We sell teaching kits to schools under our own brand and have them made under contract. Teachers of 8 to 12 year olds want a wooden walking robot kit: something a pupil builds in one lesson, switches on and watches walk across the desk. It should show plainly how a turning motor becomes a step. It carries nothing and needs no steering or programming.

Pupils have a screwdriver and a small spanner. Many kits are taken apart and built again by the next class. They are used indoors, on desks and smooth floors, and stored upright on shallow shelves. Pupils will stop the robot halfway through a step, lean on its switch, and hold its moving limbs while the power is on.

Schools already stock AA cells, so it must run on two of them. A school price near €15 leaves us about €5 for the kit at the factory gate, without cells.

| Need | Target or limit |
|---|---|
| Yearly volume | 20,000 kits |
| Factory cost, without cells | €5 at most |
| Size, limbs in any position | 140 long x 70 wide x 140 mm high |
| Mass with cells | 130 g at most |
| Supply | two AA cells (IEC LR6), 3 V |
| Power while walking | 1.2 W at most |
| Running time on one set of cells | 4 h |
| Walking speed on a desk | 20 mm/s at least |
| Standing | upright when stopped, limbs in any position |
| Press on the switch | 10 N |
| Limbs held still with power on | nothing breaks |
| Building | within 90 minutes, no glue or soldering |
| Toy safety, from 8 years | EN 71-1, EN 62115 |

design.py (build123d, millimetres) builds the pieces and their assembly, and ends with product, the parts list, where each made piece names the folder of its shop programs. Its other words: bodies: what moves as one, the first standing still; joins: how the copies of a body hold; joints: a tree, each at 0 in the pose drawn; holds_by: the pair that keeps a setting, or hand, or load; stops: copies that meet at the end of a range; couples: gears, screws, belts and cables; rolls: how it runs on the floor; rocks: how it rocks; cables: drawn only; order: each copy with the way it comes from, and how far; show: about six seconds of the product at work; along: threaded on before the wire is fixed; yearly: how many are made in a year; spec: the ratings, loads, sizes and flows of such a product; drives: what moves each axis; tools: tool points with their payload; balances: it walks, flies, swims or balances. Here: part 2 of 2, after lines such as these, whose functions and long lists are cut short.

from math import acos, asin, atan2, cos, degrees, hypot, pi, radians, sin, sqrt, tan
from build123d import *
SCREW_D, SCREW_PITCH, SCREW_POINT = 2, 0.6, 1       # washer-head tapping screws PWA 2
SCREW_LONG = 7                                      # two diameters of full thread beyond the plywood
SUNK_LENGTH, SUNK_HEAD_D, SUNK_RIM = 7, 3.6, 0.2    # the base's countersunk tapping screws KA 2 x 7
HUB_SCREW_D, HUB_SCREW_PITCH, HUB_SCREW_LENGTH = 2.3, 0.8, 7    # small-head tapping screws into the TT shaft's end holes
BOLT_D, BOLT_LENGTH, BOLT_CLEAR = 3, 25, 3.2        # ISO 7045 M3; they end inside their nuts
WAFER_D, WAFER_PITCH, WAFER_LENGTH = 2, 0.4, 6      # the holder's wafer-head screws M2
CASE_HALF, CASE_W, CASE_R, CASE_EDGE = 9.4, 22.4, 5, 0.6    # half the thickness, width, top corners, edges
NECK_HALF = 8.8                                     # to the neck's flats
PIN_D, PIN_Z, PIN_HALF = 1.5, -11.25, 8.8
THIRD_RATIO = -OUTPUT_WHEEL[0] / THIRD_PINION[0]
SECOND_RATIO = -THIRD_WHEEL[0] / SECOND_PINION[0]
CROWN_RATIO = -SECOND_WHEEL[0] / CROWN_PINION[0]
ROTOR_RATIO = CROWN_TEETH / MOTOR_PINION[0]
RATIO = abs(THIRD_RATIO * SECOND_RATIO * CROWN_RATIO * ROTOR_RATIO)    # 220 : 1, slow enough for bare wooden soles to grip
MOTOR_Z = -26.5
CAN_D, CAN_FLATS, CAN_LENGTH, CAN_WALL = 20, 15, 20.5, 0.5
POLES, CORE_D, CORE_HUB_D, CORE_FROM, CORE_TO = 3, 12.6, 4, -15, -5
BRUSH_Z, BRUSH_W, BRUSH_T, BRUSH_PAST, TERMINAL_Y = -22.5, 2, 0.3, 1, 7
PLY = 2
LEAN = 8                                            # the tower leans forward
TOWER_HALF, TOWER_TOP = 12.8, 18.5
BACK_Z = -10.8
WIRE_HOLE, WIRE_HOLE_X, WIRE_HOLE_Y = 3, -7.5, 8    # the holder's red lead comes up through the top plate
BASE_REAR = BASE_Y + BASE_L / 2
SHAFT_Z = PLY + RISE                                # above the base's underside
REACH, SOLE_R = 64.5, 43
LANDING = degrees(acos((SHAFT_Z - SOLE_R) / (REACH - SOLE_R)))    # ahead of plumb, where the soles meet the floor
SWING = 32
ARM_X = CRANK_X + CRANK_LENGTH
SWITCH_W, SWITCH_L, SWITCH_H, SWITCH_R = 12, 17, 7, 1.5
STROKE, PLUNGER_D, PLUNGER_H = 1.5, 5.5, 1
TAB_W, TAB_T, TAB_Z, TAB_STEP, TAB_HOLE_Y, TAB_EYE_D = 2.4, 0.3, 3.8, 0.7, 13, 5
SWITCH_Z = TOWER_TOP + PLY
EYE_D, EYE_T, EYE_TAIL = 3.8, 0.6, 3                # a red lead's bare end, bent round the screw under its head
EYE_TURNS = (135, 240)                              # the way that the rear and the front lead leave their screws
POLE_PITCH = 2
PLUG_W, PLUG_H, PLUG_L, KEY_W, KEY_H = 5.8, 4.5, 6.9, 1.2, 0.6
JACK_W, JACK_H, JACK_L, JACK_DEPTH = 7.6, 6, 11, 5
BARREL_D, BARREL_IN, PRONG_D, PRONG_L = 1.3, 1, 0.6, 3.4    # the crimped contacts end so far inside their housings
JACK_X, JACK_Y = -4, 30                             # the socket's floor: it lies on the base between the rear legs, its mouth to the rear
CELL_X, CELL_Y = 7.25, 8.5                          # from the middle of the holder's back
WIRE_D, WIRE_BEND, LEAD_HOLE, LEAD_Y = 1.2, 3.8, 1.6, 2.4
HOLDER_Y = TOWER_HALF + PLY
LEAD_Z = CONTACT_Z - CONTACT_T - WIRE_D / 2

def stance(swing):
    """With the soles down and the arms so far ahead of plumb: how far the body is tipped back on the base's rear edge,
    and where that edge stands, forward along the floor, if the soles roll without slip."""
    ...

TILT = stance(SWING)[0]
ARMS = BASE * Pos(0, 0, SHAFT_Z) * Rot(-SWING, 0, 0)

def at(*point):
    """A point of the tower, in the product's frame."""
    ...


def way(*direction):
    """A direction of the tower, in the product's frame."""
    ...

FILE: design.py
def over_base(x, y, z):
    """A point so far behind the shaft and above the base's underside, in the tower's frame."""
    return tuple(Vector(x, y, z - SHAFT_Z).rotate(Axis.X, -LEAN))


def eye_end(side, turn):
    """Where a red lead leaves its eye, in the tower's frame."""
    return tuple(Vector(0, side * TAB_HOLE_Y, SWITCH_Z + TAB_T + EYE_T / 2) + Vector(EYE_TAIL, 0).rotate(Axis.Z, turn))


def wire_along(finish, *route):
    """A wire along these corners of the tower, each rounded to the bend radius."""
    points = [Vector(point) for point in route]
    legs = [(end - start).normalized() for start, end in zip(points, points[1:])]
    through = [(points[0], legs[0])]
    for corner, coming, going in zip(points[1:], legs, legs[1:]):
        half = radians(coming.get_angle(going)) / 2
        apex = corner + (going - coming).normalized() * WIRE_BEND * (1 / cos(half) - 1)
        through += [(corner - coming * WIRE_BEND * tan(half), coming), (apex, coming + going), (corner + going * WIRE_BEND * tan(half), going)]
    through.append((points[-1], legs[-1]))
    return {"d": WIRE_D, "finish": finish, "through": [["body", at(*point), way(*direction)] for point, direction in through]}


def copies(name, *numbers):
    return [f"{name}-{number}" for number in numbers]


def plywood(folder):
    return {"folder": folder, "material": "plywood", "finish": "plywood"}


def steel_screw(name, grams, d, pitch, length):
    """A negative pitch cuts its own thread."""
    return {"bought": name, "material": "steel", "finish": "zinc steel", "grams": grams,
            "threads": [{"male": True, "d": d, "pitch": pitch, "from": [0, 0, 0], "to": [0, 0, -length]}]}


def unit(name, parts):
    return {piece: {"bought": name, "material": material, "finish": finish, "grams": grams} for piece, (material, finish, grams) in parts.items()}


YELLOW, WHITE, BLACK = "#e8b412 plastic", "white plastic", "black plastic"
GEAR_MOTOR = unit("TT gear motor 3 V 30 rpm 1.15 A, gearbox 220:1, double shaft, with soldered leads", {
    "Gearbox case": ("ABS", YELLOW, 3.6), "Gearbox cover": ("ABS", YELLOW, 3.4), "Gearbox screw": ("steel", "zinc steel", 0.3),
    "Gear pin": ("steel", "steel", 0.25), "Crown gear": ("acetal (POM)", WHITE, 0.4), "Second gear": ("acetal (POM)", WHITE, 0.7),
    "Third gear": ("acetal (POM)", WHITE, 0.5), "Output shaft": ("acetal (POM)", WHITE, 2), "Motor pinion": ("acetal (POM)", WHITE, 0.1),
    "Motor can": ("steel", "zinc steel", 5.6), "Motor bush": ("sintered bronze", "bronze", 0.2), "Motor magnet": ("ferrite", "dark grey paint", 2.2),
    "Motor end cap": ("PA6", BLACK, 0.8), "Motor brush": ("phosphor bronze", "copper", 0.07), "Motor strap": ("PVC", "clear", 0.4),
    "Rotor shaft": ("steel", "steel", 0.9), "Rotor core": ("electrical steel M400-50A", "steel", 3.6), "Rotor coil": ("copper", "copper", 0.7),
    "Commutator": ("copper", "copper", 0.3), "Motor solder": ("tin", "zinc steel", 0.02)})
PUSH_SWITCH = unit("latching push switch 17 x 12, 30 V 1.5 A", {
    "Switch body": ("PA6", BLACK, 1.2), "Switch button": ("PA6", BLACK, 0.1), "Switch tab": ("brass C260", "zinc steel", 0.1)})
LEAD_SOCKET = unit("JST PH in-line socket, 2 pins, 2 A, crimped on the supply leads", {
    "Lead socket": ("PA6", WHITE, 0.35), "Socket pin": ("brass C260", "zinc steel", 0.04)})
LEAD_PLUG = unit("JST PH plug PHR-2, 2 A, crimped on the motor's leads", {
    "Lead plug": ("PA6", WHITE, 0.15), "Plug sleeve": ("phosphor bronze", "zinc steel", 0.04)})
CELL_HOLDER = unit("battery holder 2 x AA with leads", {
    "Holder tray": ("PP", BLACK, 4), "Holder terminal": ("steel", "zinc steel", 0.2), "Holder bridge": ("steel", "zinc steel", 0.5),
    "Holder spring": ("spring steel", "zinc steel", 0.15)})


def every(parts):
    many = {"Gearbox screw": 2, "Motor magnet": 2, "Motor brush": 2, "Motor solder": 2, "Rotor coil": POLES, "Switch tab": 2,
            "Socket pin": 2, "Plug sleeve": 2, "Holder terminal": 2, "Holder spring": 2}
    return [copy for piece in parts for copy in copies(piece, *range(1, many.get(piece, 1) + 1))]


# The motor at 3 V: 6550 rpm unloaded and 3.5 mN m stalled, of which the moulded gears are taken to pass on a quarter
SPEED = round(6 * 6550 / RATIO)                     # of the arms, in degrees a second
STALL = round(0.0035 * RATIO / 4, 2)                # N m at the arms, at 1.15 A
RATED = STALL / 4                                   # at 0.4 A, which the winding bears for good; walking takes 0.015 to 0.04, by the floor
SLIP = 0.25                                         # of their stroke the bare soles lose, while the body gets under way
STRIDE = (1 - SLIP) * (stance(-LANDING)[1] - stance(LANDING)[1])    # 62 mm


def walk(steps, frames=8):
    """The arms turn at the motor's speed: the soles land, draw the body on, and swing over the top."""
    poses = []
    for step in range(steps):
        for frame in range(frames + 1):
            swing = LANDING * (1 - 2 * frame / frames)
            tilt, place = stance(swing)
            poses.append({"arms": round(360 * step + SWING - swing, 2), "rock": round(TILT - tilt, 2),
                          "roll": round(STRIDE * step + (1 - SLIP) * (place - stance(SWING)[1]), 1)})
    poses = [{"arms": 0}, *[pose for pose in poses if pose["arms"] > 0], {"arms": 360 * steps - 180}]
    return [{"move": pose, "seconds": round((pose["arms"] - last["arms"]) / SPEED, 3), "steady": True} for last, pose in zip(poses, poses[1:])]


CLICK = [{"move": {"button": -STROKE}, "seconds": 0.3}, {"move": {"button": 0}, "seconds": 0.2}]
RIGHT, LEFT, UP, FRONT, REAR = [1, 0, 0], [-1, 0, 0], way(0, 0, 1), way(0, -1, 0), way(0, 1, 0)
BELOW, BEHIND = way(0, -sin(radians(LEAN)), -cos(radians(LEAN))), way(0, cos(radians(LEAN)), -sin(radians(LEAN)))    # of the base
GAP_Y = (CASE_W / 2 + TOWER_HALF) / 2               # the wires' way between gearbox and back plate
SLACK_X, SLACK_Y, SLACK_TOP, SLACK_BOTTOM = 11.6, TOWER_HALF + PLY / 2, 17.5, 9.5    # the red wire's spare loop, between side plate and holder
DOWN_X = 3.5                                        # where the red wire runs down
LEAD_TOP = BACK_Z + LEAD_Z
TERMINAL_X, TERMINAL_Z = (CAN_FLATS / 2 + NECK_HALF) / 2, MOTOR_Z + BRUSH_Z + BRUSH_W / 2
RED_X, BLACK_X = JACK_X - POLE_PITCH / 2, JACK_X + POLE_PITCH / 2    # the connector's two poles
POLE_Z, LOOP_Y, LOOP_Z = PLY + JACK_H / 2, 41, 13                    # the motor's leads come back over it in a loop
SOCKET_END, PLUG_END = JACK_Y + JACK_DEPTH - JACK_L + BARREL_IN, JACK_Y + PLUG_L - BARREL_IN

product = {
    "name": "Wooden walking robot kit",
    "yearly": 20000,
    "pieces": {
        "Side plate": plywood("side_plate"), "Top plate": plywood("top_plate"), "Base plate": plywood("base_plate"),
        "Back plate": plywood("back_plate"), "Arm": plywood("arm"),
        "Crank": {"folder": "crank", "material": "ABS", "finish": "#7ccb26 plastic"},
        **GEAR_MOTOR, **PUSH_SWITCH, **LEAD_SOCKET, **LEAD_PLUG, **CELL_HOLDER,
        "Lead eye": {"bought": "stripped and tinned end of a 26 AWG lead", "material": "copper", "finish": "zinc steel", "grams": 0.03},
        "Cell": {"bought": "CELL AA", "grams": 23},
        "Bolt": {"bought": f"ISO7045 M{BOLT_D}x{BOLT_LENGTH}"},
        "Nut": {"bought": f"ISO4032 M{BOLT_D}"},
        "Screw": steel_screw(f"washer-head tapping screw PWA {SCREW_D} x {SCREW_LONG}", 0.25, SCREW_D, -SCREW_PITCH, SCREW_LONG),
        "Base screw": steel_screw(f"countersunk tapping screw KA {SCREW_D} x {SUNK_LENGTH}", 0.2, SCREW_D, -SCREW_PITCH, SUNK_LENGTH),
        "Hub screw": steel_screw(f"small-head tapping screw {HUB_SCREW_D} x {HUB_SCREW_LENGTH}", 0.3, HUB_SCREW_D, -HUB_SCREW_PITCH, HUB_SCREW_LENGTH),
        "Holder screw": steel_screw(f"wafer-head screw M{WAFER_D} x {WAFER_LENGTH} with locking patch", 0.2, WAFER_D, WAFER_PITCH, WAFER_LENGTH),
        "Holder nut": {"bought": f"ISO4032 M{WAFER_D}"},
    },
    "bodies": {
        "body": ["Base plate-1"],
        "arms": ["Output shaft-1", *copies("Crank", 1, 2), *copies("Hub screw", 1, 2), *copies("Arm", 1, 2), *copies("Screw", 7, 8, 9, 10)],
        "third gear": ["Third gear-1"], "second gear": ["Second gear-1"], "crown gear": ["Crown gear-1"],
        "rotor": every(["Rotor shaft", "Rotor core", "Rotor coil", "Commutator", "Motor pinion"]),
        "button": ["Switch button-1"],
    },
    "joins": [["Crank-1", "Output shaft-1", "press"], ["Crank-2", "Output shaft-1", "press"],
              ["Cell-1", "Holder tray-1", "snap"], ["Cell-2", "Holder tray-1", "snap"],
              ["Lead plug-1", "Lead socket-1", "press"]],
    "joints": [
        {"name": "arms", "type": "hinge", "on": "body", "moves": "arms", "at": at(0, 0, 0), "axis": RIGHT},
        {"name": "third gear", "type": "hinge", "on": "body", "moves": "third gear", "at": at(0, 0, PIN_Z), "axis": RIGHT},
        {"name": "second gear", "type": "hinge", "on": "body", "moves": "second gear", "at": at(0, 0, 0), "axis": RIGHT},
        {"name": "crown gear", "type": "hinge", "on": "body", "moves": "crown gear", "at": at(0, 0, PIN_Z), "axis": RIGHT},
        {"name": "rotor", "type": "hinge", "on": "body", "moves": "rotor", "at": at(0, 0, MOTOR_Z), "axis": UP},
        # A spring returns the button, and a latch inside the bought switch keeps its contacts on or off; neither is drawn
        {"name": "button", "type": "slide", "on": "body", "moves": "button", "at": at(0, 0, SWITCH_Z + SWITCH_H), "axis": UP, "range": [-STROKE, 0],
         "holds_by": ["Switch button-1", "Switch body-1"]},
    ],
    "stops": [{"joint": "button", "at": end, "between": ["Switch button-1", "Switch body-1"]} for end in (-STROKE, 0)],
    "couples": [
        {"follows": "third gear", "drive": "arms", "ratio": THIRD_RATIO, "between": ["Third gear-1", "Output shaft-1"]},
        {"follows": "second gear", "drive": "third gear", "ratio": SECOND_RATIO, "between": ["Second gear-1", "Third gear-1"]},
        {"follows": "crown gear", "drive": "second gear", "ratio": CROWN_RATIO, "between": ["Crown gear-1", "Second gear-1"]},
        {"follows": "rotor", "drive": "crown gear", "ratio": ROTOR_RATIO, "between": ["Motor pinion-1", "Crown gear-1"]},
    ],
    "drives": [{"joint": "arms", "by": ["Motor can-1", "Rotor core-1"], "rated": RATED, "peak": STALL, "speed": SPEED, "brake": False}],
    "tools": [{"on": f"Arm-{number}", "at": list((ARMS * Pos(side * (ARM_X + PLY / 2), 0, -REACH)).position), "payload_kg": 0}
              for number, side in ((1, 1), (2, -1))],    # the soles; it carries nothing but itself
    "balances": True,                               # it walks; at rest it stands on its base
    # It has neither wheels nor runners: the soles roll on the floor and draw the body forward, while it tips back and slides on the base's rear edge
    "rolls": {"along": [0, -1, 0], "wheels": []},
    "rocks": {"axis": RIGHT, "centre": [0, BASE_REAR, 0], "range": [-5, round(TILT, 2)]},
    # One rail: 3 V from two alkaline AA cells in series, 0.15 A unloaded and 1.15 A stalled; the wires are 26 AWG. There is no board, sensor, brake or fuse.
    # Holder plus - red lead - rear tab - switch (1.5 A, also the stop) - front tab - red wire - connector (2 A) - motor - connector - black lead - holder minus.
    # The connector's key sets the way it walks.
    "cables": [
        # holder plus, forward and up through the top plate to the rear tab
        wire_along("red plastic", (-CELL_X, HOLDER_Y + LEAD_Y, LEAD_TOP), (WIRE_HOLE_X, WIRE_HOLE_Y, LEAD_TOP), (WIRE_HOLE_X, WIRE_HOLE_Y, 26.5),
                   (-6.5, 17.5, 24.5), eye_end(1, EYE_TURNS[0])),
        # front tab, over the top plate's front edge, in above the gearbox and down behind it to the socket
        wire_along("red plastic", eye_end(-1, EYE_TURNS[1]), (1.3, -20.8, 22), (6.7, -20, 14.6), (5.5, -7, 14.4),
                   (DOWN_X, SLACK_Y, SLACK_TOP), (SLACK_X, SLACK_Y, SLACK_TOP), (SLACK_X, SLACK_Y, SLACK_BOTTOM), (DOWN_X, SLACK_Y - 0.5, SLACK_BOTTOM),
                   (DOWN_X, GAP_Y, 2.5), (DOWN_X, GAP_Y, -28), (RED_X, GAP_Y, -44), over_base(RED_X, 20, POLE_Z), over_base(RED_X, SOCKET_END, POLE_Z)),
        # holder minus, down behind the gearbox to the socket
        wire_along("black plastic", (CELL_X, HOLDER_Y + LEAD_Y, LEAD_TOP), (CELL_X, 10, LEAD_TOP), (CELL_X, GAP_Y, 7), (CELL_X, GAP_Y, -26),
                   (BLACK_X, GAP_Y, -45), over_base(BLACK_X, 20, POLE_Z), over_base(BLACK_X, SOCKET_END, POLE_Z)),
        # the motor's own leads: from the solder under the strap, which takes their pull, and back over the connector into the plug
        wire_along("red plastic", (TERMINAL_X, TERMINAL_Y, TERMINAL_Z), (TERMINAL_X, -3, -47.6), (TERMINAL_X, -3, -39.8), (TERMINAL_X, 7, -39.8),
                   (TERMINAL_X, 14, -47), over_base(RED_X, 32, LOOP_Z), over_base(RED_X, LOOP_Y, LOOP_Z), over_base(RED_X, LOOP_Y, POLE_Z), over_base(RED_X, PLUG_END, POLE_Z)),
        wire_along("black plastic", (TERMINAL_X, -TERMINAL_Y, TERMINAL_Z), (TERMINAL_X, -TERMINAL_Y, -38.4), (TERMINAL_X, 7.6, -38.4),
                   (TERMINAL_X, 15.5, -46.5), over_base(BLACK_X, 33, LOOP_Z), over_base(BLACK_X, LOOP_Y, LOOP_Z), over_base(BLACK_X, LOOP_Y, POLE_Z), over_base(BLACK_X, PLUG_END, POLE_Z)),
    ],
    # The motor comes with its leads and plug; the holder's black lead and the loose red wire come crimped in the socket, and are laid behind the gearbox as the back goes on.
    "order": [
        {"put": ["Side plate-2"]},
        {"put": every(GEAR_MOTOR), "from": RIGHT, "travel": 30},
        {"put": ["Side plate-1"], "from": RIGHT, "travel": 20},
        {"put": copies("Bolt", 1, 2), "from": LEFT, "travel": 40},
        {"put": copies("Nut", 1, 2), "from": RIGHT, "travel": 20},
        {"group": "back", "steps": [
            {"put": ["Back plate-1"]},
            {"put": copies("Holder screw", 1, 2), "from": FRONT, "travel": 20},
            {"put": every(CELL_HOLDER), "from": REAR, "travel": 20},
            {"put": copies("Holder nut", 1, 2), "from": REAR, "travel": 20}]},
        {"put": ["@back"], "path": [[4 * value for value in UP], [40 * value for value in REAR]]},    # forward, then down into the notches
        {"put": copies("Screw", 1, 2), "from": REAR, "travel": 40},    # through the windows in the holder's floor
        {"put": ["Top plate-1"], "from": UP, "travel": 20},
        {"put": copies("Screw", 3, 4), "from": UP, "travel": 20},
        {"put": every(PUSH_SWITCH), "from": UP, "travel": 20},
        {"put": copies("Lead eye", 1, 2), "from": UP, "travel": 20},
        {"put": copies("Screw", 5, 6), "from": UP, "travel": 25},
        {"put": ["Base plate-1"], "from": BELOW, "travel": 20},
        {"put": copies("Base screw", 1, 2, 3, 4), "from": BELOW, "travel": 20},
        {"put": every(LEAD_SOCKET), "from": BEHIND, "travel": 40},
        {"put": every(LEAD_PLUG), "from": BEHIND, "travel": 30},
        {"put": ["Crank-1"], "from": RIGHT, "travel": 20},
        {"put": ["Hub screw-1"], "from": RIGHT, "travel": 20},
        {"put": ["Arm-1"], "from": RIGHT, "travel": 20},
        {"put": copies("Screw", 7, 8), "from": RIGHT, "travel": 20},
        {"put": ["Crank-2"], "from": LEFT, "travel": 20},
        {"put": ["Hub screw-2"], "from": LEFT, "travel": 20},
        {"put": ["Arm-2"], "from": LEFT, "travel": 20},
        {"put": copies("Screw", 9, 10), "from": LEFT, "travel": 20},
        {"put": ["Cell-1"], "from": REAR, "travel": 40},
        {"put": ["Cell-2"], "from": REAR, "travel": 40},
    ],
    "show": [*CLICK, *walk(3), *CLICK],
    "spec": {"grams": 110, "volts": 3, "watts": 1.2, "run_hours": 4,
             "loads": [{"joint": "arms", "newton_metres": STALL}, {"on": "Switch button-1", "newtons": 10, "way": way(0, 0, -1)}]},
}
